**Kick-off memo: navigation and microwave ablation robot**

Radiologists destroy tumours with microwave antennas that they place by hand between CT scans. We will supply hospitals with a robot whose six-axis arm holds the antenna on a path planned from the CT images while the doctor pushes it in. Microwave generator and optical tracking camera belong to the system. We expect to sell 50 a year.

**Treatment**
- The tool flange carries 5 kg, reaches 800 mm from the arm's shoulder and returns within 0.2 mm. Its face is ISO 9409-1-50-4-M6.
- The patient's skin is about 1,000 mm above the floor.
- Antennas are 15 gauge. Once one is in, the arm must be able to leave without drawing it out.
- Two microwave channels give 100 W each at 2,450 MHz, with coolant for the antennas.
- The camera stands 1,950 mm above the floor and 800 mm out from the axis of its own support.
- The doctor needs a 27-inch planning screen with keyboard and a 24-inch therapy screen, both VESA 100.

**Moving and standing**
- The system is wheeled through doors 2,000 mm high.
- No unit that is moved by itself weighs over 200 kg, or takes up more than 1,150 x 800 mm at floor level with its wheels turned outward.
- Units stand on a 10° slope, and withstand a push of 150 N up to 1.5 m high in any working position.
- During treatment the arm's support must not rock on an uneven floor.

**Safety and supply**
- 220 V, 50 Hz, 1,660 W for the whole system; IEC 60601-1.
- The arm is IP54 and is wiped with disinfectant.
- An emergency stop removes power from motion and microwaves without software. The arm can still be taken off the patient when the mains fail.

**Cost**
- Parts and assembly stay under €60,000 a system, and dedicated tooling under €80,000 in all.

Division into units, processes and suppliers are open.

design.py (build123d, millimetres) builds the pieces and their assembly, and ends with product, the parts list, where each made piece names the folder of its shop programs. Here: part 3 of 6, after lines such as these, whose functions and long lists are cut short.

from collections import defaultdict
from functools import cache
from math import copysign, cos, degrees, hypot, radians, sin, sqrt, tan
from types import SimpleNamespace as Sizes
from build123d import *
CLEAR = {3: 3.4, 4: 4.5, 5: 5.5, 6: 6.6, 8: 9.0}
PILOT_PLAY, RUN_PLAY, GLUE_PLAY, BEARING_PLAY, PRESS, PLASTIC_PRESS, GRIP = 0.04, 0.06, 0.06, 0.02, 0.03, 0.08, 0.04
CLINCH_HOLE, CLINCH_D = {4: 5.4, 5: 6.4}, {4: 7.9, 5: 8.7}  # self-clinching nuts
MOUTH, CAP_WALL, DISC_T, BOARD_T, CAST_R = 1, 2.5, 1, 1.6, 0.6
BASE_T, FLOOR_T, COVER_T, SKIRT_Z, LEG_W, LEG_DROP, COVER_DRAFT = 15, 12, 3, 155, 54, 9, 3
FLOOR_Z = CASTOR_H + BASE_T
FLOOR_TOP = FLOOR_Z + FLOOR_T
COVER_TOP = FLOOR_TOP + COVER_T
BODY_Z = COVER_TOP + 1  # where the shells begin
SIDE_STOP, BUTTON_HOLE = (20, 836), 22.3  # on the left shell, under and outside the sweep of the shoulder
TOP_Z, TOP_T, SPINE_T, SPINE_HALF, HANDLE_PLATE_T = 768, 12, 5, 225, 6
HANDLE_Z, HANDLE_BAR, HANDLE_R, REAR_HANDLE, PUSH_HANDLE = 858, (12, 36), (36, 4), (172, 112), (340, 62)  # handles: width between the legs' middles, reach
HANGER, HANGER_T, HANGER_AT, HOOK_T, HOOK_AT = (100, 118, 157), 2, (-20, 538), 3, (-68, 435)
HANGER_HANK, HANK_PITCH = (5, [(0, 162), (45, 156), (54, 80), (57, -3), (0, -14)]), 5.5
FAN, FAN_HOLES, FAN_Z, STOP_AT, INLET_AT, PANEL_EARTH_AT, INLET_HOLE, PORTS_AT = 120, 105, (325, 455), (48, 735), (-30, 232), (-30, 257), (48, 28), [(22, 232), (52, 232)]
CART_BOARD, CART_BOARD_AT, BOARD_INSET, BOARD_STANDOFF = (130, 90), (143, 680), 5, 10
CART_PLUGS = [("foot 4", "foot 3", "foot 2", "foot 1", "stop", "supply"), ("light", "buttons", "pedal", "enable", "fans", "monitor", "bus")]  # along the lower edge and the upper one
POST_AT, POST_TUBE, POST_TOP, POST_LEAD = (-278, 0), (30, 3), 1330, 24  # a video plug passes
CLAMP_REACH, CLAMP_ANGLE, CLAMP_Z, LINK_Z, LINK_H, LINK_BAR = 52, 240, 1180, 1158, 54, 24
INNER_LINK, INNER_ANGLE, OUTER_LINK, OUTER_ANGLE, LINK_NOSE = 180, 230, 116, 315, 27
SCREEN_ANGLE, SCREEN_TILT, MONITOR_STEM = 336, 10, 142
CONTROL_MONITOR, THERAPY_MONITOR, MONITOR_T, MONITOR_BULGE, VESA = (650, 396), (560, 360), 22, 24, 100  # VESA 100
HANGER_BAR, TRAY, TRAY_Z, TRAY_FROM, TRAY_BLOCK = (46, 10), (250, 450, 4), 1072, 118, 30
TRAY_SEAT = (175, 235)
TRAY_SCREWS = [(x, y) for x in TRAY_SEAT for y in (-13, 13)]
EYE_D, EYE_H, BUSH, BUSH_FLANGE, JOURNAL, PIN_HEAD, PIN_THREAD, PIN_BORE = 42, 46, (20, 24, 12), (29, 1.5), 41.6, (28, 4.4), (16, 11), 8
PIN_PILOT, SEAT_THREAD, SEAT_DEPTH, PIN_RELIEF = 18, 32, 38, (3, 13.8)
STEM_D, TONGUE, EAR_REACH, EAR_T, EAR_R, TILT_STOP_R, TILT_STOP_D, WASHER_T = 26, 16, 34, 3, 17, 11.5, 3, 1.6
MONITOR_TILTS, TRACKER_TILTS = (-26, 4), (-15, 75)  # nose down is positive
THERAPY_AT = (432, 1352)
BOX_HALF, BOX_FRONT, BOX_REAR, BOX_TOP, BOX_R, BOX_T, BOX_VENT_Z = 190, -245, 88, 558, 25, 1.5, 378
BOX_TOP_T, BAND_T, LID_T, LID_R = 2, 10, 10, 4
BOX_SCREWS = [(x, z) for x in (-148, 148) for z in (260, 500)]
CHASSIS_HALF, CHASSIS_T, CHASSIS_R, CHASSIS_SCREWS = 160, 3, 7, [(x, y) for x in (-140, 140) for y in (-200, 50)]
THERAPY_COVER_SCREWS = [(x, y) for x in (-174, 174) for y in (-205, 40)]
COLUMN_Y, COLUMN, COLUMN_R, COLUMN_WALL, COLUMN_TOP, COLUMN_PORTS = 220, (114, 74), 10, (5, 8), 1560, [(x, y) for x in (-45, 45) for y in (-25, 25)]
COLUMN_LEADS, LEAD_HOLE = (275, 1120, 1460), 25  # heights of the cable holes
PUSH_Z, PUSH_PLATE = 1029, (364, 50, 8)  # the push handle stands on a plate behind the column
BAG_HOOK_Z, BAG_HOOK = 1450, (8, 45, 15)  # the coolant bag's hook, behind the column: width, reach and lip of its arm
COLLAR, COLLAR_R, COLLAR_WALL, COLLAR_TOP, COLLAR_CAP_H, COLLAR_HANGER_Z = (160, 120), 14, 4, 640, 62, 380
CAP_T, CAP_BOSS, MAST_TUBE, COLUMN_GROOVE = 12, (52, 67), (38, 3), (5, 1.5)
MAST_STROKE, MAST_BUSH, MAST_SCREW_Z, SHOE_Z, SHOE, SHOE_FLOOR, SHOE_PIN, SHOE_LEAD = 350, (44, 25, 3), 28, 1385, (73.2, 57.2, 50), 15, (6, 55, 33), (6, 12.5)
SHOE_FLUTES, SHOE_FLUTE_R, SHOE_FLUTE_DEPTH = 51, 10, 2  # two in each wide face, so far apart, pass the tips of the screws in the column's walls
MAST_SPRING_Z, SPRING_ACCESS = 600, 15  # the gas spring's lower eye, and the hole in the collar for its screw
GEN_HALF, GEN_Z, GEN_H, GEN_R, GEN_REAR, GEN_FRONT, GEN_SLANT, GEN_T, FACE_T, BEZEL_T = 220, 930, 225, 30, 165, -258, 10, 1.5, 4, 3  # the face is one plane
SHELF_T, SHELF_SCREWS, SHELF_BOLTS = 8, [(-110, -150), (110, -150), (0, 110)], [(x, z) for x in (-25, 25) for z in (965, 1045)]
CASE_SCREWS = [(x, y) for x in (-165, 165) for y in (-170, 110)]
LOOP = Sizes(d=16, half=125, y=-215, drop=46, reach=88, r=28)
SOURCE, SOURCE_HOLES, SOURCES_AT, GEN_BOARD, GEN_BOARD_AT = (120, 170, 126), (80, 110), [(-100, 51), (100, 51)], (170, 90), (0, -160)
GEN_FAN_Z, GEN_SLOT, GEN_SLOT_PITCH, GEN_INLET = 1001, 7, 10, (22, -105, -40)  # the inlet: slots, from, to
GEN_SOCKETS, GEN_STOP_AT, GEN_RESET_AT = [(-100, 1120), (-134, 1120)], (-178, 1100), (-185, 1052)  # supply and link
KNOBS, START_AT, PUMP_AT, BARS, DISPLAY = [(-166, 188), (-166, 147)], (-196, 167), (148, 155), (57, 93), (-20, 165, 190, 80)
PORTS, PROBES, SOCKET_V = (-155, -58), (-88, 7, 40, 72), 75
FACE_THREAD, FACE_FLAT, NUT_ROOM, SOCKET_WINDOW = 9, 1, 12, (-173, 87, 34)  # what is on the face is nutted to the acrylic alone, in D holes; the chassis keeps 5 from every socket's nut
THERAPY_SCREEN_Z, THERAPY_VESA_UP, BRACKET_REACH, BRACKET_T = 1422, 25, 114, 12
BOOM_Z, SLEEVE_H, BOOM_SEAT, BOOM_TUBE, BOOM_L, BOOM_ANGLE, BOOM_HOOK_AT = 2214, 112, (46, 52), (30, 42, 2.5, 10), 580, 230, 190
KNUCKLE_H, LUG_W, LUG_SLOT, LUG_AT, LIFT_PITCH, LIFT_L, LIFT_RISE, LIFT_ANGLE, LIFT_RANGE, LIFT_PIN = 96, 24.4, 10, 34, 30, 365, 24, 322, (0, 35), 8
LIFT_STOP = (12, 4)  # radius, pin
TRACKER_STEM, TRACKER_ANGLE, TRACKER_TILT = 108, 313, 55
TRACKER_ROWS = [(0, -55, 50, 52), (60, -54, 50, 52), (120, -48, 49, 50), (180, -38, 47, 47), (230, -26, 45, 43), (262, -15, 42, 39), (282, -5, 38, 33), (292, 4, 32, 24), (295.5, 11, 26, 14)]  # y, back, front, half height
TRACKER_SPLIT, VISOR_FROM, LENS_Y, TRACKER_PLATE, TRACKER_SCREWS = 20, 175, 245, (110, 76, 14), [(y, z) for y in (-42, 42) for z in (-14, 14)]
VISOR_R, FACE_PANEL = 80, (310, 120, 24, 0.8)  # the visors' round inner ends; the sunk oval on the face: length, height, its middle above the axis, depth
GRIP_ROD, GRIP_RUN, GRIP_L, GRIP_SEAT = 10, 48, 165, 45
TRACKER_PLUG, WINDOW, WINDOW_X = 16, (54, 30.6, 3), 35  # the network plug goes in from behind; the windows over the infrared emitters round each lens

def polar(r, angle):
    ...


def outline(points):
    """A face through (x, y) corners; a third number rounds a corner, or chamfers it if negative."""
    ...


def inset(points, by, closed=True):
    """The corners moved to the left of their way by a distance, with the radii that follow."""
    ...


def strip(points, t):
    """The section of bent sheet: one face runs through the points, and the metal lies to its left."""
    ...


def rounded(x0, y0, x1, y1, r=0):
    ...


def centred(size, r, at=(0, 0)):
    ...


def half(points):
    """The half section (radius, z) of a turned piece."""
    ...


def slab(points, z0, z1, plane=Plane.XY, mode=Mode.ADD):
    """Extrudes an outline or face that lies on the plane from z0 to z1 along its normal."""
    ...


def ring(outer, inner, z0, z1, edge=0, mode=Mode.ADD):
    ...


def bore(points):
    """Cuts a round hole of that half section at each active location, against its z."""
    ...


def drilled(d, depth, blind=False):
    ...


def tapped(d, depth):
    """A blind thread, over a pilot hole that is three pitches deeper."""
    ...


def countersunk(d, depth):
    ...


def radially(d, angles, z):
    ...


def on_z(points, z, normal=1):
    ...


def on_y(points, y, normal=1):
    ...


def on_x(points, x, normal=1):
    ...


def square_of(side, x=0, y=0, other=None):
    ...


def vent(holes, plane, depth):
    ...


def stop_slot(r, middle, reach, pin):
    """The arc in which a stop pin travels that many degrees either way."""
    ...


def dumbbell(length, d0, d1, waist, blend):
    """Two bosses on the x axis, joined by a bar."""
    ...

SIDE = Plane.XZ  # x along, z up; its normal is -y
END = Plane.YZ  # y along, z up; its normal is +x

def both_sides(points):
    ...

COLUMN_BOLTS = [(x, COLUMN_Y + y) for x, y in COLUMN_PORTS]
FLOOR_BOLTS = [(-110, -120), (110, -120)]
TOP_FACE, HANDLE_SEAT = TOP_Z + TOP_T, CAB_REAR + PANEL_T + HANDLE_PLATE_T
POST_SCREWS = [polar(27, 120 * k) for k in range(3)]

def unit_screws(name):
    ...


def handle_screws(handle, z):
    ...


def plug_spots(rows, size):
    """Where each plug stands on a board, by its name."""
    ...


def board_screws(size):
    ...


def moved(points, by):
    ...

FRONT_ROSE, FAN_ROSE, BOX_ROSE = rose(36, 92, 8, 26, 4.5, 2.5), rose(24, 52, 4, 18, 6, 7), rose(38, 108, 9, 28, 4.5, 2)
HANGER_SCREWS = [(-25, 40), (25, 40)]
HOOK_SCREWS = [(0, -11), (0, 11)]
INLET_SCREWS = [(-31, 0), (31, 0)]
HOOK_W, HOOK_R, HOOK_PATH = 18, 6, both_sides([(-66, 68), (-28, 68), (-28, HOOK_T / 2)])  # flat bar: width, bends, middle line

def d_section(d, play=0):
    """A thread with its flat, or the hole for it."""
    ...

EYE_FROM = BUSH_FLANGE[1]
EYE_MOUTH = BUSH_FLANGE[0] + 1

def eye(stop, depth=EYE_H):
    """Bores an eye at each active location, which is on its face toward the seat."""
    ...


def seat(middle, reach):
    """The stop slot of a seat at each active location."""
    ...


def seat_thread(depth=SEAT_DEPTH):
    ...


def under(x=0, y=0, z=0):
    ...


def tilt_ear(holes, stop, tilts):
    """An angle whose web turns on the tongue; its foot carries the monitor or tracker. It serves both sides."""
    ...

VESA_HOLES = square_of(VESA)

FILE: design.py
@cache
def make_monitor_ear():
    return tilt_ear(VESA_HOLES[2:], -90, MONITOR_TILTS)


@cache
def make_tracker_ear():
    return tilt_ear(TRACKER_SCREWS[2:], 90, TRACKER_TILTS)


@cache
def make_monitor(size, up):
    """The bought monitor's housing; x runs from its VESA face toward the screen."""
    width, height = size[0] / 2, size[1] / 2
    with BuildPart() as housing:
        slab(rounded(-width, -height - up, width, height - up, 8), MONITOR_BULGE, MONITOR_BULGE + MONITOR_T - 2, END)
        extrude(END.offset(MONITOR_BULGE) * outline(rounded(-width + 90, -110, width - 90, 110, 40)), MONITOR_BULGE, dir=(-1, 0, 0), taper=35)
        with Locations(*on_x(VESA_HOLES, 0, -1)):
            drilled(4, 10)
    return housing.part


@cache
def make_screen(size, up):
    width, height = size[0] / 2, size[1] / 2
    with BuildPart() as glass:
        slab(rounded(-width, -height - up, width, height - up, 8), MONITOR_BULGE + MONITOR_T - 2, MONITOR_BULGE + MONITOR_T, END)
    return glass.part


# ================================================================ the control cart's monitor arm and tray
SEAT_Z = LINK_Z + LINK_H
INNER_REACH, OUTER_REACH, TRACKER_PAN, BOOM_SWING = 40, 30, 90, 120  # degrees either way
SWIVELS = {"control monitor": 40, "therapy monitor": 70}  # as far as post, link and column let them
INNER_MIDDLE, OUTER_MIDDLE, SWIVEL_MIDDLE = -36, -26, -28
INNER_SEATS = [(0, CLAMP_ANGLE - INNER_ANGLE - INNER_MIDDLE), (INNER_LINK, OUTER_ANGLE - INNER_ANGLE + OUTER_MIDDLE)]  # and the middles of their stop slots


@cache
def make_post_foot():
    with BuildPart() as foot:
        revolve(half([(POST_LEAD / 2, 0), (34, 0, -0.5), (34, 8, -0.5), (20.5, 8), (20.5, 70, -0.5), (POST_TUBE[0] / 2 + 0.05, 70, -0.5), (POST_TUBE[0] / 2 + 0.05, 8), (POST_LEAD / 2, 8)]), Axis.Z)
        with Locations(*on_z(POST_SCREWS, 8)):
            drilled(CLEAR[6], 8)
        with Locations(*radially(41, [60], 25), *radially(41, [60], 55)):
            drilled(6, 6)
    return foot.part


@cache
def make_post():
    with BuildPart() as post:
        ring(POST_TUBE[0], POST_TUBE[0] - 2 * POST_TUBE[1], TOP_FACE + 8, POST_TOP)
    return post.part


@cache
def make_post_grommet():
    """Bought. It is slit, and goes round the two leads once their plugs are through the post."""
    head, plug, hole = POST_TUBE[0] / 2, POST_LEAD / 2 + 0.15, 5.5
    with BuildPart() as grommet:
        revolve(half([(hole, -8), (plug, -8, -0.8), (plug, 0), (head, 0), (head, 2.5, 1.5), (hole, 2.5)]), Axis.Z)
    return grommet.part


@cache
def make_blanking_plug():
    """Bought, with two soft ribs; they are drawn as they sit in the bore"""
    core, rib = EYE_MOUTH / 2 - 1.5, (EYE_MOUTH + PLASTIC_PRESS) / 2
    ribs = [p for z in (-7, -3.5) for p in ((core, z - 1), (rib, z), (rib, z + 1), (core, z + 1))]
    with BuildPart() as plug:
        revolve(half([(0, 0), (core - 1.5, 0), (core - 1.5, -8), *ribs, (core, 0), (EYE_D / 2, 0), (EYE_D / 2, 2.5, 1.5), (0, 2.5)]), Axis.Z)
    return plug.part


CLAMP_KNOB = (38 - CLAMP_ANGLE, 1199)  # angle, height


@cache
def make_post_clamp():
    low, top = SEAT_Z + EYE_FROM, SEAT_Z + EYE_FROM + EYE_H
    with BuildPart() as clamp:
        slab(dumbbell(CLAMP_REACH, 46, EYE_D, 30, 7), low, top)
        ring(46, 0, CLAMP_Z, low)
        with Locations((0, 0, top)):
            drilled(POST_TUBE[0] + 0.1, top - CLAMP_Z)
        with Locations(under(CLAMP_REACH, 0, low)):
            eye(0)
        with Locations(*radially(46, [CLAMP_KNOB[0]], CLAMP_KNOB[1]), *radially(46, [CLAMP_KNOB[0]], top - 16)):
            drilled(6, 8.5)
    return clamp.part


@cache
def make_inner_link():
    with BuildPart() as link:
        slab(dumbbell(INNER_LINK, EYE_D, EYE_D, LINK_BAR, 9), 0, LINK_BAR)
        for (x, middle), reach in zip(INNER_SEATS, (INNER_REACH, OUTER_REACH)):
            with Locations((x, 0)):
                add(Solid.make_cylinder(EYE_D / 2, LINK_H))
            with Locations((x, 0, LINK_H)):
                seat_thread()
                seat(middle, reach)
    return link.part


NOSE_FRAME = Pos(OUTER_LINK, 0, 0) * Rot(0, 0, SCREEN_ANGLE - OUTER_ANGLE)
HANGER_BOLTS = [(-12, EYE_H / 2 + 6), (12, EYE_H / 2 + 6)]


@cache
def make_outer_link():
    with BuildPart() as link:
        with BuildSketch():
            add(dumbbell(OUTER_LINK, EYE_D, EYE_D, 26, 9))
            with Locations(NOSE_FRAME):
                add(outline([(0, -EYE_D / 2), (LINK_NOSE, -EYE_D / 2, 2), (LINK_NOSE, EYE_D / 2, 2), (0, EYE_D / 2)]))
        extrude(amount=EYE_H)
        with Locations(under()):
            eye(0)
        with Locations(NOSE_FRAME * Pos(0, 0, EYE_H)):
            eye(-SWIVEL_MIDDLE)
        with Locations(*[NOSE_FRAME * at for at in on_x(HANGER_BOLTS, LINK_NOSE)]):
            tapped(6, 12)
    return link.part


LINK_LOW = SEAT_Z + EYE_FROM

HANGER_TOP = TRAY_Z - TRAY_BLOCK


@cache
def make_tray_hanger():
    """x runs toward the user from the monitor's swivel."""
    width, t = HANGER_BAR
    with BuildPart() as hanger:
        slab(strip([(LINK_NOSE, LINK_LOW + EYE_H), (LINK_NOSE, LINK_LOW - 8, 2.5 * t), (TRAY_FROM + 8, HANGER_TOP - t, 2.5 * t), (TRAY_SEAT[1] + 20, HANGER_TOP - t)], t), -width / 2, width / 2, SIDE)
        with Locations(*on_x(moved(HANGER_BOLTS, (0, LINK_LOW)), LINK_NOSE + t)):
            drilled(CLEAR[6], t)
        with Locations(*on_z(TRAY_SCREWS, HANGER_TOP)):
            drilled(4, t)
    return hanger.part


@cache
def make_tray_support():
    with BuildPart() as support:
        slab(rounded(TRAY_FROM + 30, -150, TRAY_FROM + 200, 150, 12), TRAY_Z - 14, TRAY_Z)
        slab(rounded(TRAY_FROM + 34, -146, TRAY_FROM + 196, 146, 8), TRAY_Z - 11, TRAY_Z, mode=Mode.SUBTRACT)
        slab(rounded(TRAY_SEAT[0] - 20, -25, TRAY_SEAT[1] + 25, 25, 8), HANGER_TOP, TRAY_Z)
        slab(rounded(TRAY_SEAT[0] + 8, -20, TRAY_SEAT[1] - 8, 20, 5), HANGER_TOP + 4, TRAY_Z, mode=Mode.SUBTRACT)
        with Locations(*on_z(TRAY_SCREWS, TRAY_Z)):
            drilled(5, TRAY_BLOCK)
    return support.part


TRAY_TOP, TRAY_FRONT = TRAY_Z + TRAY[2], TRAY_FROM + TRAY[0]


@cache
def make_tray():
    with BuildPart() as tray:
        slab(rounded(TRAY_FROM, -TRAY[1] / 2, TRAY_FRONT, TRAY[1] / 2, 14), TRAY_Z, TRAY_TOP)
        with Locations(*on_z(TRAY_SCREWS, TRAY_TOP)):
            countersunk(4, TRAY[2])
    return tray.part


@cache
def make_keyboard():
    with BuildPart() as keyboard:
        slab(rounded(-62, -150, 62, 150, 8), 0, 14)
        with BuildSketch(Plane.XY.offset(14)):
            with GridLocations(19, 19, 6, 15):
                Rectangle(16, 16)
        extrude(amount=5)
    return keyboard.part


@cache
def make_wrist_rest():
    with BuildPart() as rest:
        slab(rounded(-22, -TRAY[1] / 2 + 6, 22, TRAY[1] / 2 - 6, 10), 0, 13)
        fillet(rest.edges().group_by(Axis.Z)[-1], 6)
    return rest.part


@cache
def make_mouse():
    with BuildPart() as mouse:
        slab([(-52, 0), (52, 0), (52, 22, 14), (0, 42, 70), (-52, 24, 14)], -30, 30, SIDE)
        fillet([e for e in mouse.edges() if abs(e.center().Y) > 29 and e.center().Z > 1], 12)
    return mouse.part


# ================================================================ the therapy cart's box and column
@cache
def make_therapy_floor():
    with BuildPart() as floor:
        slab(both_sides([(186, -240, 20), (186, 100, 20), (75, 150, 30), (75, 278, 15)]), FLOOR_Z, FLOOR_TOP)
        for points, d in ((THERAPY_COVER_SCREWS + CHASSIS_SCREWS, 4), (COLUMN_BOLTS, CLEAR[8]), (FLOOR_BOLTS + BALLAST_BOLTS, 8)):
            with Locations(*on_z(points, FLOOR_TOP)):
                drilled(d, FLOOR_T)
    return floor.part


CHASSIS_Y, BOX_FAN_AT, BOX_INLET_AT, BOX_PORTS_AT = BOX_REAR + CHASSIS_T, (0, 470), (-97, 250), [(115, 266), (115, 230)]  # clear of the collar
BOX_TRANSFORMER_AT, BOX_SUPPLY_AT, BOX_EARTH_AT, BOX_LIGHT_AT = (0, -122), (0, 350), (-45, 225), (0, -120)
BOX_RELAY_AT = (97, 470)
BALLAST, BALLAST_T, BALLAST_COUNT, BALLAST_BOLTS = rounded(-128, -214, 128, 10, 10), 25, 4, [(-100, -50), (100, -50)]  # against a push at the monitor's height
BALLAST_TOP = FLOOR_TOP + CHASSIS_T + BALLAST_COUNT * BALLAST_T
BOX_NUTS_IN, BOX_NUTS_OUT = moved(INLET_SCREWS, BOX_INLET_AT), moved(unit_screws("Generator supply"), BOX_SUPPLY_AT) + moved(unit_screws("Safety relay"), BOX_RELAY_AT) + [BOX_EARTH_AT]


@cache
def make_box_chassis():
    """Floor and back of the lower box."""
    with BuildPart() as chassis:
        slab(strip([(-218, FLOOR_TOP), (CHASSIS_Y, FLOOR_TOP, CHASSIS_R), (CHASSIS_Y, BOX_TOP)], CHASSIS_T), -CHASSIS_HALF, CHASSIS_HALF, END)
        vent(FAN_ROSE, Plane((BOX_FAN_AT[0], CHASSIS_Y, BOX_FAN_AT[1]), x_dir=(1, 0, 0), z_dir=(0, -1, 0)), 4)
        for points, d in ((CHASSIS_SCREWS, CLEAR[4]), (BALLAST_BOLTS, CLEAR[8])):
            with Locations(*on_z(points, FLOOR_TOP + CHASSIS_T)):
                drilled(d, CHASSIS_T)
        for points, d in ((BOX_NUTS_IN + BOX_NUTS_OUT, CLINCH_HOLE[4]), (BOX_SCREWS, 5.5), (square_of(FAN_HOLES, *BOX_FAN_AT)[::3], CLEAR[4]), (BOX_PORTS_AT, 16.2), ([(0, COLUMN_LEADS[0])], LEAD_HOLE)):
            with Locations(*on_y(points, CHASSIS_Y)):
                drilled(d, CHASSIS_T)
        slab(centred(INLET_HOLE, 2, BOX_INLET_AT), -CHASSIS_Y - 1, 5 - CHASSIS_Y, SIDE, Mode.SUBTRACT)
    return chassis.part


@cache
def make_ballast():
    with BuildPart() as plate:
        slab(BALLAST, 0, BALLAST_T)
        for points, d in ((BALLAST_BOLTS, CLEAR[8]), ([BOX_TRANSFORMER_AT], 8)):
            with Locations(*on_z(points, BALLAST_T)):
                drilled(d, BALLAST_T)
    return plate.part


BOX_PLAN = rounded(-BOX_HALF, BOX_FRONT, BOX_HALF, BOX_REAR, BOX_R)


@cache
def make_box_wrap():
    with BuildPart() as wrap:
        slab(strip([(-136, BOX_REAR), BOX_PLAN[3], *BOX_PLAN[:3], (136, BOX_REAR)], BOX_T), BODY_Z, BOX_TOP)
        vent(BOX_ROSE, Plane((0, BOX_FRONT, BOX_VENT_Z), x_dir=(1, 0, 0), z_dir=(0, -1, 0)), 4)
        slab(rounded(-CHASSIS_HALF - 1, BOX_REAR - 5, CHASSIS_HALF + 1, BOX_REAR + 1), BODY_Z, BODY_Z + 6, mode=Mode.SUBTRACT)  # clears the chassis' bend
        with Locations(*on_y(BOX_SCREWS, BOX_REAR)):
            drilled(CLINCH_HOLE[4], BOX_T)
    return wrap.part


@cache
def make_box_top():
    with BuildPart() as top:
        slab(inset(BOX_PLAN, BOX_T + 0.1), BOX_TOP - BOX_TOP_T, BOX_TOP)
        with Locations((*BOX_LIGHT_AT, BOX_TOP)):
            drilled(8, BOX_TOP_T)
    return top.part


@cache
def make_light_band():
    with BuildPart() as band:
        slab(BOX_PLAN, BOX_TOP, BOX_TOP + BAND_T)
        slab(inset(BOX_PLAN, 18), BOX_TOP, BOX_TOP + BAND_T, mode=Mode.SUBTRACT)
    return band.part


@cache
def make_box_lid():
    with BuildPart() as lid:
        slab(BOX_PLAN, BOX_TOP + BAND_T, BOX_TOP + BAND_T + LID_T)
        fillet(lid.edges().group_by(Axis.Z)[-1], LID_R)
    return lid.part


COLUMN_FACE = COLUMN_Y - COLUMN[1] / 2
COLUMN_BACK, PUSH_BOLTS = COLUMN_Y + COLUMN[1] / 2, square_of(50, 0, PUSH_Z, 26)
SCREEN_AXIS_Z = THERAPY_SCREEN_Z + THERAPY_VESA_UP
BRACKET_TOP = SCREEN_AXIS_Z - MONITOR_STEM - EYE_FROM
BRACKET_BOLTS = [(x, BRACKET_TOP - EYE_H / 2) for x in (-26, 26)]


@cache
def column_section():
    """An extrusion with four screw ports and a groove down each side. The mast's shoe runs between the ports, and the leads in the bays beside it."""
    (x, y), port = (size / 2 - wall for size, wall in zip(COLUMN, COLUMN_WALL)), COLUMN_PORTS[3]
    side = [(port[0] - 8, -y, 2), (port[0] - 8, 8 - port[1], 5), (x, 8 - port[1], 2), (x, port[1] - 8, 2), (port[0] - 8, port[1] - 8, 5), (port[0] - 8, y, 2)]
    with BuildSketch() as section:
        add(outline(centred(COLUMN, COLUMN_R)))
        add(outline(both_sides(side)), mode=Mode.SUBTRACT)
        with Locations(*COLUMN_PORTS):
            Circle(3.4, mode=Mode.SUBTRACT)
        with Locations(*[(side * COLUMN[0] / 2, 0) for side in (-1, 1)]):
            RectangleRounded(2 * COLUMN_GROOVE[1], COLUMN_GROOVE[0], 1, mode=Mode.SUBTRACT)
    return section.sketch.face()


@cache
def make_column():
    with BuildPart() as column:
        slab(column_section(), FLOOR_TOP, COLUMN_TOP)
        with Locations(*on_z(COLUMN_PORTS, COLUMN_TOP), *on_z(COLUMN_PORTS, FLOOR_TOP, -1)):
            drilled(8, 22)
        for points, d in ((SHELF_BOLTS + BRACKET_BOLTS, 6), ([(0, MAST_SPRING_Z)], 8), ([(0, COLUMN_LEADS[0])], LEAD_HOLE)):
            with Locations(*on_y(points, -COLUMN[1] / 2, -1)):
                drilled(d, COLUMN_WALL[1])
        for points, d in ((PUSH_BOLTS, 6), (moved(HOOK_SCREWS, (0, BAG_HOOK_Z)), 4), ([(0, MAST_SPRING_Z)], CLEAR[8])):
            with Locations(*on_y(points, COLUMN[1] / 2)):
                drilled(d, COLUMN_WALL[1])
        with Locations(*on_x([(0, COLUMN_LEADS[1])], -COLUMN[0] / 2, -1), *on_x([(0, COLUMN_LEADS[2])], COLUMN[0] / 2)):
            drilled(LEAD_HOLE, COLUMN_WALL[0])
    return column.part


@cache
def make_push_plate():
    with BuildPart() as plate:
        slab(centred(PUSH_PLATE[:2], 8, (0, PUSH_Z)), -COLUMN_BACK - PUSH_PLATE[2], -COLUMN_BACK, SIDE)
        with Locations(*on_y(PUSH_BOLTS + handle_screws(PUSH_HANDLE, PUSH_Z), COLUMN_BACK, -1)):
            drilled(CLEAR[6], PUSH_PLATE[2])
    return plate.part


@cache
def make_bag_hook():
    """Its back lies on z = 0, and y is up. The narrow arm passes the bag's eye, and its lip ends below the screws."""
    width, reach, lip = BAG_HOOK
    with BuildPart() as hook:
        slab(strip([(lip - 32, reach), (-32, reach, HOOK_R), (-32, 0, HOOK_R), (18, 0)], HOOK_T), -width / 2, width / 2, END)
        slab(centred((HOOK_W, 40), 3), 0, HOOK_T)
        with Locations(*on_z(HOOK_SCREWS, HOOK_T)):
            drilled(CLEAR[4], HOOK_T)
    return hook.part


@cache
def make_collar():
    with BuildPart() as collar:
        slab(centred(COLLAR, COLLAR_R), COVER_TOP, COLLAR_TOP)
        slab(inset(centred(COLLAR, COLLAR_R), COLLAR_WALL), COVER_TOP, COLLAR_TOP, mode=Mode.SUBTRACT)
        with Locations(*on_y([(0, COLUMN_LEADS[0])], -COLLAR[1] / 2, -1)):
            drilled(LEAD_HOLE, COLLAR_WALL)
        with Locations(*on_y([(0, MAST_SPRING_Z)], COLLAR[1] / 2)):
            drilled(SPRING_ACCESS, COLLAR_WALL)
        with Locations(*on_x(moved(HANGER_SCREWS, (0, COLLAR_HANGER_Z)), -COLLAR[0] / 2, -1)):
            drilled(4, COLLAR_WALL)
    return collar.part


@cache
def make_collar_cap():
    low, neck, top = centred(COLLAR, COLLAR_R), inset(centred(COLUMN, COLUMN_R), -0.2), COLLAR_TOP + COLLAR_CAP_H
    with BuildPart() as cap:
        loft([Pos(0, 0, COLLAR_TOP) * outline(low), Pos(0, 0, top) * outline(inset(neck, -2.5))])
        slab(inset(low, COLLAR_WALL + 0.2), COLLAR_TOP - 10, COLLAR_TOP)
        loft([Pos(0, 0, z) * outline(points) for z, points in ((COLLAR_TOP - 10, inset(low, 6)), (COLLAR_TOP + 4, inset(low, 6)), (top - 12, neck), (top, neck))], ruled=True, mode=Mode.SUBTRACT)
    return cap.part


MAST_FROM, SLEEVE_Z = SHOE_Z + SHOE_FLOOR, BOOM_Z - EYE_FROM - SLEEVE_H
MAST_TO = SLEEVE_Z + SLEEVE_H - EYE_H - 6


@cache
def make_column_cap():
    with BuildPart() as cap:
        slab(centred(COLUMN, COLUMN_R), 0, CAP_T)
        ring(CAP_BOSS[0], 0, CAP_T, CAP_BOSS[1])
        with Locations((0, 0, CAP_BOSS[1])):
            drilled(*MAST_BUSH[:2])
            drilled(MAST_TUBE[0] + 1, CAP_BOSS[1])
        with Locations(*on_z(COLUMN_PORTS, CAP_T)):
            drilled(CLEAR[8], CAP_T)
        with Locations(*radially(CAP_BOSS[0], [90], MAST_SCREW_Z)):
            drilled(6, 7.5)
    return cap.part


@cache
def make_mast_bush():
    inner, outer, (_, length, flange) = (MAST_TUBE[0] + 0.25) / 2, (MAST_BUSH[0] + PLASTIC_PRESS) / 2, MAST_BUSH
    with BuildPart() as bush:
        revolve(half([(inner, -length, -0.5), (outer, -length, -0.5), (outer, 0), (CAP_BOSS[0] / 2, 0), (CAP_BOSS[0] / 2, flange, -1), (inner, flange)]), Axis.Z)
    return bush.part


@cache
def make_mast_shoe():
    """Guides the mast's foot in the column and keeps it from turning; the gas spring is screwed into its floor."""
    with BuildPart() as shoe:
        slab(centred(SHOE[:2], 4), 0, SHOE[2])
        with BuildSketch():
            with GridLocations(SHOE_FLUTES, SHOE[1] + 2 * (SHOE_FLUTE_R - SHOE_FLUTE_DEPTH), 2, 2):
                Circle(SHOE_FLUTE_R)
        extrude(amount=SHOE[2], mode=Mode.SUBTRACT)
        with Locations((0, 0, SHOE[2])):
            drilled(MAST_TUBE[0] + 0.1, SHOE[2] - SHOE_FLOOR)
        for x, d in ((0, 8), (SHOE_LEAD[1], SHOE_LEAD[0])):
            with Locations((x, 0, SHOE_FLOOR)):
                drilled(d, SHOE_FLOOR)
        with Locations(*on_y([(0, SHOE_PIN[2])], SHOE[1] / 2)):
            drilled(SHOE_PIN[0], SHOE[1])
    return shoe.part


MAST_PISTON = SHOE_Z - MAST_STROKE - 25


@cache
def make_mast_spring():
    """The cylinder of the bought gas spring, with its stud; the rod points down."""
    low, high = MAST_PISTON, MAST_PISTON + 8 + MAST_STROKE
    with BuildPart() as cylinder:
        revolve(half([(4.05, low - 25), (9, low - 25, 3), (9, SHOE_Z, 2), (4, SHOE_Z), (4, SHOE_Z + 12), (0, SHOE_Z + 12), (0, high), (7.05, high), (7.05, low), (4.05, low)]), Axis.Z)
    return cylinder.part


@cache
def make_mast_spring_rod():
    with BuildPart() as rod:
        revolve(half([(0, MAST_SPRING_Z + 5), (4, MAST_SPRING_Z + 5), (4, MAST_PISTON), (7, MAST_PISTON), (7, MAST_PISTON + 8), (0, MAST_PISTON + 8)]), Axis.Z)
        gas_eye(MAST_SPRING_Z)
    return rod.part


@cache
def make_mast():
    with BuildPart() as mast:
        ring(MAST_TUBE[0], MAST_TUBE[0] - 2 * MAST_TUBE[1], MAST_FROM, MAST_TO)
        with Locations(*on_y([(0, SHOE_Z + SHOE_PIN[2])], MAST_TUBE[0] / 2)):
            drilled(SHOE_PIN[0], MAST_TUBE[0])
    return mast.part


@cache
def make_monitor_bracket():
    """x runs from the column toward the eye."""
    with BuildPart() as bracket:
        with BuildSketch():
            add(outline([(0, -35, 1), (BRACKET_T, -35, 2), (BRACKET_T, -11, 8), (BRACKET_REACH, -11), (BRACKET_REACH, 11), (BRACKET_T, 11, 8), (BRACKET_T, 35, 2), (0, 35, 1)]))
            with Locations((BRACKET_REACH, 0)):
                Circle(EYE_D / 2)
        extrude(amount=EYE_H)
        fillet([e for e in bracket.edges().filter_by(Axis.Z) if abs(abs(e.center().Y) - 11) < 1e-6 and e.center().X > 30], 9)
        with Locations((BRACKET_REACH, 0, EYE_H)):
            eye(0)
        with Locations(*on_x([(y, EYE_H / 2) for y, _ in BRACKET_BOLTS], BRACKET_T)):
            drilled(CLEAR[6], BRACKET_T)
    return bracket.part


# ================================================================ the generator
GEN_FLOOR = GEN_Z + GEN_T
FACE = Plane((0, GEN_FRONT, GEN_Z), x_dir=(1, 0, 0), z_dir=(0, -cos(radians(GEN_SLANT)), sin(radians(GEN_SLANT))))  # the back of the black face
FACE_H = GEN_H / cos(radians(GEN_SLANT))
FACE_PLAN = rounded(-GEN_HALF, 0, GEN_HALF, FACE_H, GEN_R)
SHELF_Y = COLUMN_FACE - SHELF_T
FACE_HOLES = [(p, 10) for p in KNOBS] + [(START_AT, 16)] + [((u, SOCKET_V), 16) for u in PORTS] + [((u, SOCKET_V), 10) for u in PROBES]  # with their threads
PUMP_SCREWS = [(PUMP_AT[0] - 28, PUMP_AT[1] + 28), (PUMP_AT[0] + 28, PUMP_AT[1] - 28)]
SOURCE_SCREWS = [p for x, y in SOURCES_AT for p in square_of(SOURCE_HOLES[0], x, y, SOURCE_HOLES[1])]
INLET_HALF = GEN_INLET[0] * GEN_SLOT_PITCH / 2


@cache
def make_shelf():
    with BuildPart() as shelf:
        slab(strip([(-235, GEN_FLOOR - SHELF_T), (COLUMN_FACE, GEN_FLOOR - SHELF_T, 2.5 * SHELF_T), (COLUMN_FACE, 1065)], SHELF_T), -140, 140, END)
        slab(both_sides([(140, -235, 10), (140, -20, 60), (62, 130, 40), (62, 150), (52, 160), (52, COLUMN_FACE)]), 900, 1100, mode=Mode.INTERSECT)
        slab(rounded(-INLET_HALF, GEN_INLET[1] - 1, INLET_HALF, GEN_INLET[2] + 1, 5), GEN_FLOOR - SHELF_T, GEN_FLOOR, mode=Mode.SUBTRACT)
        for points, d in ((SHELF_SCREWS, CLEAR[5]), (moved(board_screws(GEN_BOARD), GEN_BOARD_AT) + [p for p in SOURCE_SCREWS if abs(p[0]) < SOURCES_AT[1][0]], 10), ([(side * LOOP.half, LOOP.y) for side in (-1, 1)], CLEAR[6])):
            with Locations(*on_z(points, GEN_FLOOR)):
                drilled(d, SHELF_T)
        with Locations(*on_y(SHELF_BOLTS, COLUMN_FACE)):
            drilled(CLEAR[6], SHELF_T)
    return shelf.part


def loop_path():
    z, y = GEN_FLOOR - SHELF_T, LOOP.y
    side = [(LOOP.half, y, z), (LOOP.half, y, z - LOOP.drop), (LOOP.half, y - LOOP.reach, z - LOOP.drop)]
    return side + [(-x, y, z) for x, y, z in side[::-1]]


@cache
def make_loop_handle():
    with BuildPart() as handle:
        with BuildLine():
            FilletPolyline(*loop_path(), radius=LOOP.r)
        with BuildSketch(Plane(loop_path()[0])):
            Circle(LOOP.d / 2)
        sweep()
        with Locations(loop_path()[0], loop_path()[-1]):
            tapped(6, 12)
    return handle.part


@cache
def make_generator_chassis():
    """Floor, slanted front wall and back of the generator."""
    t, top, lean = CHASSIS_T, GEN_Z + GEN_H - GEN_T - 1, tan(radians(GEN_SLANT))
    wide, low = GEN_HALF - GEN_T - 1, GEN_FLOOR + 12
    with BuildPart() as chassis:
        slab(strip([(GEN_FRONT + (top - 1 - GEN_Z) * lean, top - 1), (GEN_FRONT + GEN_T * lean, GEN_FLOOR, CHASSIS_R), (GEN_REAR, GEN_FLOOR, CHASSIS_R), (GEN_REAR, top)], t), -wide, wide, END)
        for plane, z0, z1, depth in ((FACE, 14, FACE_H - GEN_T - 2.5, (-t - 1, 1)), (SIDE, low, top, (-GEN_REAR - 1, t + 1 - GEN_REAR))):
            for side in (-1, 1):
                corner = [(185, z0 - 20), (wide + 9, z0 - 20), (wide + 9, z1 + 9), (0, z1 + 9), (0, z1), (wide, z1, GEN_R - 2), (wide, z0, 22), (185, z0)]
                slab([(side * x, *rest) for x, *rest in corner], *depth, plane, Mode.SUBTRACT)
        for side in (-1, 1):
            slab(rounded(side * 210 - 25, GEN_FRONT - 9, side * 210 + 25, GEN_REAR + 9), GEN_Z, low - 0.5, mode=Mode.SUBTRACT)
        for points, d in ((SHELF_SCREWS, CLINCH_HOLE[5]), (CASE_SCREWS, CLINCH_HOLE[4]), (SOURCE_SCREWS, CLEAR[4]), (moved(board_screws(GEN_BOARD), GEN_BOARD_AT), 3), ([(side * LOOP.half, LOOP.y) for side in (-1, 1)], 12)):
            with Locations(*on_z(points, GEN_FLOOR + t)):
                drilled(d, t)
        with BuildSketch(Plane.XY.offset(GEN_FLOOR)):
            with Locations((0, sum(GEN_INLET[1:]) / 2)):
                with GridLocations(GEN_SLOT_PITCH, 0, GEN_INLET[0], 1):
                    SlotOverall(GEN_INLET[2] - GEN_INLET[1], GEN_SLOT, rotation=90)
        extrude(amount=t, mode=Mode.SUBTRACT)
        with BuildSketch(SIDE.offset(-GEN_REAR)):
            for x, _ in SOURCES_AT:
                for u in range(-5 * GEN_SLOT_PITCH, 6 * GEN_SLOT_PITCH, GEN_SLOT_PITCH):
                    with Locations((x + u, GEN_FAN_Z)):
                        SlotOverall(2 * round(min(sqrt((FAN / 2 - 3) ** 2 - u * u), 50)), GEN_SLOT, rotation=90)
        extrude(amount=t, mode=Mode.SUBTRACT)
        fans = [p for x, _ in SOURCES_AT for p in square_of(FAN_HOLES, x, GEN_FAN_Z)[::3]]
        for points, d in ((fans, CLEAR[4]), ([GEN_STOP_AT, GEN_RESET_AT, GEN_SOCKETS[0]], BUTTON_HOLE), (GEN_SOCKETS[1:], 16.2)):
            with Locations(*on_y(points, GEN_REAR)):
                drilled(d, t)
        pump_holes(0, t)
        for at, d in FACE_HOLES[:len(KNOBS) + 1]:
            with Locations(on_face(at, 0)):
                drilled(d + NUT_ROOM, t)
        left, right, high = SOCKET_WINDOW
        slab(rounded(left, SOCKET_V - high / 2, right, SOCKET_V + high / 2, 8), -t, 0, FACE, Mode.SUBTRACT)
        slab(inset(centred(DISPLAY[2:], 2, DISPLAY[:2]), -1), -t, 0, FACE, Mode.SUBTRACT)
    return chassis.part


def on_face(at, out=FACE_T):
    return Location(FACE) * Pos(*at, out)


def pump_holes(out, depth):
    for at, d in [(PUMP_AT, 42)] + [(p, CLEAR[4] - 0.2) for p in PUMP_SCREWS]:
        with Locations(on_face(at, out)):
            drilled(d + 0.2, depth)


@cache
def make_generator_case():
    view = rounded(-GEN_HALF, GEN_Z, GEN_HALF, GEN_Z + GEN_H, GEN_R)
    with BuildPart() as case:
        slab(strip([(150, GEN_Z), *view[1:], view[0], (-150, GEN_Z)], GEN_T), -GEN_REAR, 9 - GEN_FRONT, SIDE)
        split(bisect_by=FACE.offset(-0.5), keep=Keep.BOTTOM)
        with Locations(*on_z(CASE_SCREWS, GEN_FLOOR)):
            drilled(5.5, GEN_T)
    return case.part


@cache
def make_generator_face():
    with BuildPart() as face:
        slab(FACE_PLAN, 0, FACE_T, FACE)
        pump_holes(FACE_T, FACE_T)
        for at, d in FACE_HOLES:
            slab(Pos(*at) * d_section(d, 0.2), 0, FACE_T, FACE, Mode.SUBTRACT)
        slab(inset(centred(DISPLAY[2:], 6, DISPLAY[:2]), 4), 0, FACE_T, FACE, Mode.SUBTRACT)
    return face.part


@cache
def make_bezel():
    with BuildPart() as bezel:
        slab(FACE_PLAN, FACE_T, FACE_T + BEZEL_T, FACE)
        edge, r = 6, GEN_R - 6
        x0, x1, levels = edge - GEN_HALF, GEN_HALF - edge, (edge, BARS[0] - 3, BARS[0] + 3, BARS[1] - 2, BARS[1] + 2, FACE_H - edge)
        for low, high, r0, r1 in zip(levels[::2], levels[1::2], (r, 2, 8), (2, 2, r)):
            slab([(x0, low, r0), (x1, low, r0), (x1, high, r1), (x0, high, r1)], FACE_T, FACE_T + BEZEL_T, FACE, Mode.SUBTRACT)
    return bezel.part


@cache
def make_pump():
    """The bought peristaltic pump: head in front of the face, gear motor behind it."""
    with BuildPart() as pump:
        slab(centred((86, 88), 8), 0, 32)
        fillet(pump.edges().group_by(Axis.Z)[-1], 4)
        slab(rounded(-50, -9, 50, -7), 26, 32, mode=Mode.SUBTRACT)
        with Locations((0, -8, 32)):
            bore([(24, 0), (24, -1.5), (0, -1.5)])
            add(Solid.make_cylinder(22.5, 6, Plane.XY.offset(-3)))
        ring(42, 0, -85, 0)
        with Locations(*on_z(moved(PUMP_SCREWS, (-PUMP_AT[0], -PUMP_AT[1])), 0, -1)):
            drilled(4, 10)
    return pump.part


@cache
def make_source():
    """The bought source: its shielded amplifier, and on that a closed tunnel of fins."""
    width, length, height = SOURCE
    with BuildPart() as source:
        slab(centred((width, length), 0), 0, height)
        with BuildSketch(SIDE):
            with Locations((0, height - 52)):
                with GridLocations(7.2, 0, 16, 1):
                    Rectangle(5.6, 98)
        extrude(amount=length, both=True, mode=Mode.SUBTRACT)
        with Locations(*on_z(square_of(SOURCE_HOLES[0], other=SOURCE_HOLES[1]), 0, -1)):
            drilled(4, 10)
    return source.part


@cache
def make_display():
    with BuildPart() as display:
        slab(centred(DISPLAY[2:], 2), -9, 0)
        slab(inset(centred(DISPLAY[2:], 6), 4.25), 0, FACE_T)
    return display.part


# ================================================================ the boom
SLEEVE_SCREWS = (300 - BOOM_ANGLE, (14, 46))  # angle, heights
BOOM_MIDDLE = 20
BOOM_AXIS, BOOM_LEAD_Z, CONDUIT = BOOM_SEAT[1] / 2, 38, (10, 1)


@cache
def make_mast_sleeve():
    with BuildPart() as sleeve:
        ring(BOOM_SEAT[0], 0, 0, SLEEVE_H, -0.5)
        with Locations((0, 0, SLEEVE_H)):
            eye(-BOOM_MIDDLE, SLEEVE_H)
        with Locations(under()):
            drilled(MAST_TUBE[0] + 0.1, MAST_TO - SLEEVE_Z)
        with Locations(*[radially(BOOM_SEAT[0], SLEEVE_SCREWS[:1], z)[0] for z in SLEEVE_SCREWS[1]]):
            drilled(6, 4.5)
    return sleeve.part


@cache
def make_boom_seat():
    """Open at the top, under a cap: there the tracker's lead is taken from the pin's bore and pushed into the conduit."""
    with BuildPart() as part:
        revolve(half([(0, 0), (BOOM_SEAT[0] / 2, 0, -0.5), (BOOM_SEAT[0] / 2, BOOM_SEAT[1], 1.5), (EYE_MOUTH / 2, BOOM_SEAT[1], -0.5), (EYE_MOUTH / 2, SEAT_THREAD), (0, SEAT_THREAD)]), Axis.Z)
        with Locations(under()):
            seat_thread()
            seat(0, BOOM_SWING)
        with Locations(*radially(BOOM_SEAT[0], [0], BOOM_LEAD_Z)):
            drilled(CONDUIT[0] + 0.1, BOOM_SEAT[0] / 2)
    return part.part


@cache
def make_boom_conduit():
    """Leads the tracker's cable from one seat to the other."""
    with BuildPart() as conduit:
        ring(CONDUIT[0], CONDUIT[0] - 2 * CONDUIT[1], 0, BOOM_L - EYE_MOUTH)
    return conduit.part


@cache
def make_boom_tube():
    with BuildPart() as tube:
        section = centred(BOOM_TUBE[:2], BOOM_TUBE[3])
        slab(section, 16, BOOM_L - 16, END)
        slab(inset(section, BOOM_TUBE[2]), 0, BOOM_L, END, Mode.SUBTRACT)
        with Locations((0, 0), (BOOM_L, 0)):
            Cylinder(BOOM_SEAT[0] / 2, 2 * BOOM_TUBE[1], mode=Mode.SUBTRACT)
    return tube.part


@cache
def make_boom_hook():
    """Hangs on the boom tube, and can take the leads to the needles."""
    w, h = BOOM_TUBE[0] / 2 + 0.15, BOOM_TUBE[1] / 2 + 0.35
    with BuildPart() as hook:
        slab([(-w, h + 4, 1), (-w, h), (w, h, BOOM_TUBE[3]), (w, -h, BOOM_TUBE[3]), (-w, -h), (-w, -h - 14, 3), (w - 6, -h - 14, 4), (w - 6, -66, 4), (-w, -66, 2), (-w, -80, 8), (w + 6, -80, 12), (w + 6, h + 4, 8)], -22, 22, END)
    return hook.part


LUG_PINS = (KNUCKLE_H - 13 - LIFT_PITCH, KNUCKLE_H - 13)  # from the eye's face
KNUCKLE_RIM, LUG_FROM, LUG_FLOOR, LUG_END = (48, 9), LUG_PINS[0] - 9, EYE_D / 2 + 3.5, LUG_AT + 7


@cache
def make_knuckle():
    """An eye with the lug for the two lifting links. The eye's face is at z = 0; the head's knuckle is the elbow's, upside down."""
    r = EYE_D / 2
    with BuildPart() as knuckle:
        ring(KNUCKLE_RIM[0], 0, 0, KNUCKLE_RIM[1])
        with BuildSketch() as plan:
            Circle(r)
            Rectangle(LUG_END, LUG_W, align=(Align.MIN, Align.CENTER))
            fillet([v for v in plan.vertices() if v.X < r and abs(v.Y) > 1], 10.5)
        extrude(amount=KNUCKLE_H)
        with BuildPart(mode=Mode.SUBTRACT):
            ring(3 * LUG_END, KNUCKLE_RIM[0], 0, LUG_FROM)
        slab(rounded(LUG_FLOOR, -LUG_SLOT / 2, LUG_END, LUG_SLOT / 2), LUG_FROM, KNUCKLE_H, mode=Mode.SUBTRACT)
        with Locations(under()):
            eye(180, KNUCKLE_H)
        with Locations(*on_y([(LUG_AT, z) for z in LUG_PINS], LUG_W / 2)):
            drilled(LIFT_PIN, LUG_W)
        with Locations(*on_y([(LUG_AT, LUG_PINS[0] + LIFT_STOP[0])], LUG_W / 2)):
            drilled(LIFT_STOP[1] + 0.1, LUG_W)
        with Locations(*on_x([(0, sum(LUG_PINS) / 2)], LUG_FLOOR)):
            drilled(8, 12)
    return knuckle.part


LINK_T, LOWER_IN = 2.5, LUG_W + 0.6
UPPER_IN = LUG_W + 4 * WASHER_T


def lift_link(inside, web, side, end, stop=False):
    """A channel with its pins on the x axis and its web toward z."""
    w = inside / 2 + LINK_T
    with BuildPart() as link:
        slab(strip([(w, -side), (w, web, 2 * LINK_T), (-w, web, 2 * LINK_T), (-w, -side)], LINK_T), -12, LIFT_L + 12, END)
        end = [(17, web), (17, 7.5), *end]
        slab(end + [(LIFT_L - x, *rest) for x, *rest in end[::-1]], -w, w, SIDE, Mode.INTERSECT)
        if stop:
            slab(stop_slot(LIFT_STOP[0], -90 - sum(LIFT_RANGE) / 2, (LIFT_RANGE[1] - LIFT_RANGE[0]) / 2, LIFT_STOP[1]), -w, w, SIDE, Mode.SUBTRACT)
        with Locations(*on_y([(0, 0), (LIFT_L, 0)], w)):
            drilled(LIFT_PIN + 0.1, 2 * w)
    return link.part


@cache
def make_upper_link():
    return lift_link(UPPER_IN, 14, 18, [(-12, 7.5, 7), (-12, -18, 8)], stop=True)


@cache
def make_lower_link():
    return lift_link(LOWER_IN, 14, 12, [(-9, 7.5, 7), (-9, -9, 8), (10, -9), (26, -12)])


def diagonal(angle):
    """The gas spring's length, from the elbow's lower pin to the head's upper one."""
    return hypot(LIFT_L * cos(radians(angle)), LIFT_L * sin(radians(angle)) + LIFT_PITCH)


GAS_L, GAS_PISTON = diagonal(LIFT_RISE), 200
GAS_IN, GAS_OUT = (diagonal(angle) - GAS_L for angle in LIFT_RANGE)


def gas_eye(z):
    with Locations(Pos(0, 0, z) * Rot(90, 0, 0)):
        Cylinder(7, LUG_SLOT - 0.4)
        Cylinder(LIFT_PIN / 2 + 0.05, LUG_SLOT, mode=Mode.SUBTRACT)


@cache
def make_gas_cylinder():
    low, high = GAS_PISTON + GAS_IN, GAS_PISTON + 8 + GAS_OUT
    with BuildPart() as cylinder:
        revolve(half([(0, 5), (4, 5), (4, 80), (9, 80, 3), (9, 270, 3), (4.05, 270), (4.05, high), (7.05, high), (7.05, low), (0, low)]), Axis.Z)
        gas_eye(0)
    return cylinder.part


@cache
def make_gas_rod():
    with BuildPart() as rod:
        revolve(half([(0, GAS_PISTON), (7, GAS_PISTON), (7, GAS_PISTON + 8), (4, GAS_PISTON + 8), (4, GAS_L - 5), (0, GAS_L - 5)]), Axis.Z)
        gas_eye(GAS_L)
    return rod.part


# ================================================================ the tracker; x is its line of sight, y runs along it
TRACKER_BACK = TRACKER_ROWS[0][1] - 1
CORE_BACK = -34


@cache
def tracker_skin(wall=0):
    rows = [(-y, *rest) for y, *rest in TRACKER_ROWS[:0:-1]] + TRACKER_ROWS
    with BuildPart() as skin:
        sections = []
        for y, back, front, high in rows:
            if wall and abs(y) > TRACKER_ROWS[-2][0]:
                continue
            steep = wall * (1 + (abs(y) / 290) ** 12 * 1.2)
            depth, y = (front - back) / 2 - steep, y - copysign(wall, y) * (abs(y) > 290) / 2
            points = [((front + back) / 2 + depth * copysign(abs(c) ** 0.6, c), y, (high - steep) * copysign(abs(s) ** 0.6, s)) for c, s in (polar(1, 180 + 22.5 * k) for k in range(16))]
            sections.append(Face(Wire(Edge.make_spline(points, periodic=True, parameters=list(range(17))))))
        loft(sections)
    return skin.part


def tracker_part(x0, x1, y0, y1):
    add(tracker_skin())
    add(tracker_skin(2.5), mode=Mode.SUBTRACT)
    slab(rounded(x0, y0, x1, y1), -100, 100, mode=Mode.INTERSECT)

@cache
def make_tracker_shell():
    """One half of the back; the other is the same, turned over."""
    with BuildPart() as shell:
        tracker_part(-100, TRACKER_SPLIT, 0, 300)
        slab([(0, -26), (54, -26, 6), (54, 26, 6), (0, 26)], TRACKER_BACK, TRACKER_BACK + 7, END)
        for y, z in TRACKER_SCREWS[2:]:
            add(Solid.make_cylinder(6, CORE_BACK - TRACKER_BACK, Plane((TRACKER_BACK, y, z), z_dir=(1, 0, 0))))
        for points, d in ((TRACKER_SCREWS[2:], 4.8), ([(0, 0)], TRACKER_PLUG)):
            with Locations(*on_x(points, TRACKER_BACK, -1)):
                drilled(d, CORE_BACK - TRACKER_BACK)
    return shell.part


def visor_outline(side):
    with BuildSketch(mode=Mode.PRIVATE) as plan:
        with Locations((side * (VISOR_FROM + VISOR_R), 0)):
            Circle(VISOR_R)
    return plan.sketch.face()


@cache
def make_tracker_face():
    length, height, up, depth = FACE_PANEL
    with BuildPart() as face:
        tracker_part(TRACKER_SPLIT, 100, -LENS_Y, LENS_Y)
        for side in (-1, 1):
            slab(visor_outline(side), 0, 100, END, Mode.SUBTRACT)
        with BuildPart(mode=Mode.SUBTRACT):
            with BuildSketch(END.offset(TRACKER_SPLIT + 8)):
                with Locations((0, up)):
                    Ellipse(length / 2, height / 2)
            extrude(amount=40)
            add(tracker_skin(depth), mode=Mode.SUBTRACT)
        with Locations(*on_x([(0, -8)], 60)):
            drilled(14.6, 20)
        with Locations(*on_x([(-9, 10), (9, 10)], 60)):
            drilled(4, 20)
    return face.part


@cache
def make_visor():
    with BuildPart() as visor:
        tracker_part(TRACKER_SPLIT, 100, 0, 300)
        slab(visor_outline(1), 0, 100, END, Mode.INTERSECT)
        with BuildPart():
            add(Solid.make_cylinder(WINDOW[0] / 2 + 2.5, 30, Plane((WINDOW_X - 2, LENS_Y, 0), z_dir=(1, 0, 0))))
            add(tracker_skin(1.2), mode=Mode.INTERSECT)
        with Locations(*on_x([(LENS_Y, 0)], WINDOW_X)):
            bore([(WINDOW[0] / 2 + 0.2, 30), (WINDOW[0] / 2 + 0.2, 0), (WINDOW[0] / 2 - 2.5, 0), (WINDOW[0] / 2 - 2.5, -3), (0, -3)])
    return visor.part


@cache
def make_window():
    """Black acrylic of the grade that passes infrared."""
    with BuildPart() as window:
        ring(*WINDOW[:2], 0, WINDOW[2])
    return window.part


@cache
def make_camera_core():
    with BuildPart() as core:
        slab([(x, y) for y, x in both_sides([(110, CORE_BACK), (258, 0), (258, 24)])], -20, 20)
        for y, z, d, front in ((-LENS_Y, 0, 30, 42), (LENS_Y, 0, 30, 42), (-LENS_Y, 0, 48, 32), (LENS_Y, 0, 48, 32), (0, -8, 14, 49)):  # lenses, emitter rings, aiming camera
            add(Solid.make_cylinder(d / 2, front - 24, Plane((24, y, z), z_dir=(1, 0, 0))))
        with Locations(*on_x(TRACKER_SCREWS, CORE_BACK, -1)):
            drilled(4, 10)
    return core.part


PLATE_BACK = TRACKER_BACK - TRACKER_PLATE[2]
GRIP_FROM = Vector((PLATE_BACK + TRACKER_BACK) / 2, 0, 20 - TRACKER_PLATE[1] / 2)
GRIP_KNEE = GRIP_FROM - Vector(0, 0, 20 + GRIP_RUN)
GRIP_WAY = Vector(sin(radians(TRACKER_TILT)), 0, -cos(radians(TRACKER_TILT)))
GRIP_END, GRIP_BEND = GRIP_KNEE + GRIP_WAY * 100, 25


@cache
def make_tracker_plate():
    with BuildPart() as plate:
        slab(centred(TRACKER_PLATE[:2], 10), PLATE_BACK, TRACKER_BACK, END)
        for points, d in ((TRACKER_SCREWS, CLEAR[4]), ([(0, 0)], TRACKER_PLUG)):
            with Locations(*on_x(points, TRACKER_BACK)):
                drilled(d, TRACKER_PLATE[2])
        with Locations(under(GRIP_FROM.X, 0, -TRACKER_PLATE[1] / 2)):
            drilled(GRIP_ROD + 0.1, 20, blind=True)
    return plate.part


@cache
def make_grip_rod():
    with BuildPart() as rod:
        with BuildLine():
            FilletPolyline(GRIP_FROM, GRIP_KNEE, GRIP_END, radius=GRIP_BEND)
        with BuildSketch(Plane(GRIP_FROM)):
            Circle(GRIP_ROD / 2)
        sweep()
    return rod.part


@cache
def make_grip():
    with BuildPart() as grip:
        revolve(half([(0, 0), (11, 0, 3), (15, -GRIP_L, 6), (0, -GRIP_L)]), Axis.Z)
        drilled(GRIP_ROD + 0.1, GRIP_SEAT, blind=True)
    return grip.part


# ================================================================ where each copy goes, what moves it, and the order of assembly
places, bodies, joins, joints, couples, stops, loops, drives, cables = defaultdict(list), defaultdict(list, carts=[]), [], [], [], [], [], [], []
UP, DOWN, PLUS_X, MINUS_X, PLUS_Y, MINUS_Y = Vector(0, 0, 1), Vector(0, 0, -1), Vector(1, 0, 0), Vector(-1, 0, 0), Vector(0, 1, 0), Vector(0, -1, 0)
HERE, THERAPY = Location(), Pos(*THERAPY_AT)


def listed(v):
    return [round(c, 4) for c in v]


def point(frame, *p):
    return (frame * Pos(*p)).position


def way_of(frame, *v):
    return point(frame, *(v or (0, 0, 1))) - frame.position


class Bench:
    """A row of assembly steps. A named bench is a group that is built aside."""

    def __init__(self, name=None, body="carts", frame=HERE):
        self.name, self.body, self.frame, self.steps = name, body, frame, []

    def place(self, piece, at=HERE, body=None):
        places[piece].append(self.frame * at)
        bodies[body or self.body].append(copy := f"{piece}-{len(places[piece])}")
        return copy

    def step(self, copies, way=UP, travel=40):
        self.steps.append({"put": copies, "from": listed(way_of(self.frame, *way)), "travel": travel} if self.steps else {"put": copies})
        return copies

    def put(self, piece, at=HERE, way=UP, travel=40, body=None, **fast_to):
        """One copy; glue=, press=, weld= and so on name the copies that it is joined to."""
        copy = self.place(piece, at, body)
        self.step([copy], way, travel)
        joins.extend([copy, other, how] for how, others in fast_to.items() for other in ([others] if isinstance(others, str) else others))
        return copy

    def each(self, piece, spots, travel=40, body=None, singly=False, **fast_to):
        """Copies that come in along their own z."""
        copies, ways = [self.place(piece, at, body) for at in spots], defaultdict(list)
        for copy, at in zip(copies, spots):
            ways[tuple(listed(way_of(at))), singly and copy].append(copy)
        for (way, _), same in ways.items():
            self.step(same, way, travel)
        joins.extend([copy, other, how] for how, other in fast_to.items() for copy in copies)
        return copies

    def take(self, group, way=UP, travel=40):
        self.steps.append({"group": group.name, "steps": group.steps})
        self.steps.append({"put": ["@" + group.name], "from": listed(way_of(self.frame, *way)), "travel": travel})

    def take_along(self, group, path):
        self.steps += [{"group": group.name, "steps": group.steps}, {"put": ["@" + group.name], "path": path}]


def hinge(name, on, moves, frame, axis=UP, **more):
    joints.append({"name": name, "type": "hinge", "on": on, "moves": moves, "at": listed(frame.position), "axis": listed(way_of(frame, *axis)), **more})


def stopped(name, ends, between):
    stops.extend({"joint": name, "at": end, "between": between} for end in ends)


def cable(d, *runs, finish="black rubber"):
    """Runs are (body, frame, points)."""
    way = [(body, point(frame, *p)) for body, frame, points in runs for p in points]
    spots = [p for _, p in way]
    heads = [(b - a) * (b - a).length for a, b in zip(spots, spots[1:])]  # long stretches stay straight
    cables.append({"d": d, "finish": finish, "through": [[body, listed(p), listed((a + b).normalized())] for (body, p), a, b in zip(way, heads[:1] + heads, heads + heads[-1:])]})


def hank(wall, turns, side, out):
    """A lead's spare turns. They begin at the bottom, so far out from the wall, and each lies nearer to it."""
    turn = [(-u, v) for u, v in side[:0:-1]] + side[:-1]
    return [point(wall, u, v, out - HANK_PITCH * k / len(turn)) for k, (u, v) in enumerate(turn * turns)]


def cart_plug(name):
    """On that plug of the cart board, and above it."""
    board = wall_frame((CART_BOARD_AT[0], SPINE_T / 2 + BOARD_STANDOFF + BOARD_T, CART_BOARD_AT[1]), PLUS_Y)
    return [tuple(point(board, *plug_spots(CART_PLUGS, CART_BOARD)[name], up)) for up in (1, 26)]


def from_link(x, up):
    """From the link socket of the lower box into the column."""
    u, z = BOX_PORTS_AT[0]
    return [(u, CHASSIS_Y - 25, z), (u - 24, 36 - up, z + 3), (x + 18, 36 - up, COLUMN_LEADS[0] + up - 3), (x, 70, COLUMN_LEADS[0] + up), (x, COLUMN_FACE + 6, COLUMN_LEADS[0] + up)]


def to_generator(aside, socket):
    """Up the column's left bay, and into a socket on the generator's back."""
    return [*up_column(-1, 1, aside), (socket[0] + 14, COLUMN_Y + aside - 4, COLUMN_LEADS[1] + 8), (socket[0], GEN_REAR + 20, socket[1]), (socket[0], GEN_REAR + 4, socket[1])]


def up_column(side, lead, aside):
    """Up a bay of the column, clear of the mast's shoe, and out of the hole in that side."""
    low, z = COLUMN_LEADS[0], COLUMN_LEADS[lead]
    return [(side * x, COLUMN_Y + aside, h) for x, h in ((18, low + 35), (42, low + 130), (42, z - 50), (43.5, z - 17), (COLUMN[0] / 2 - 2, z))]
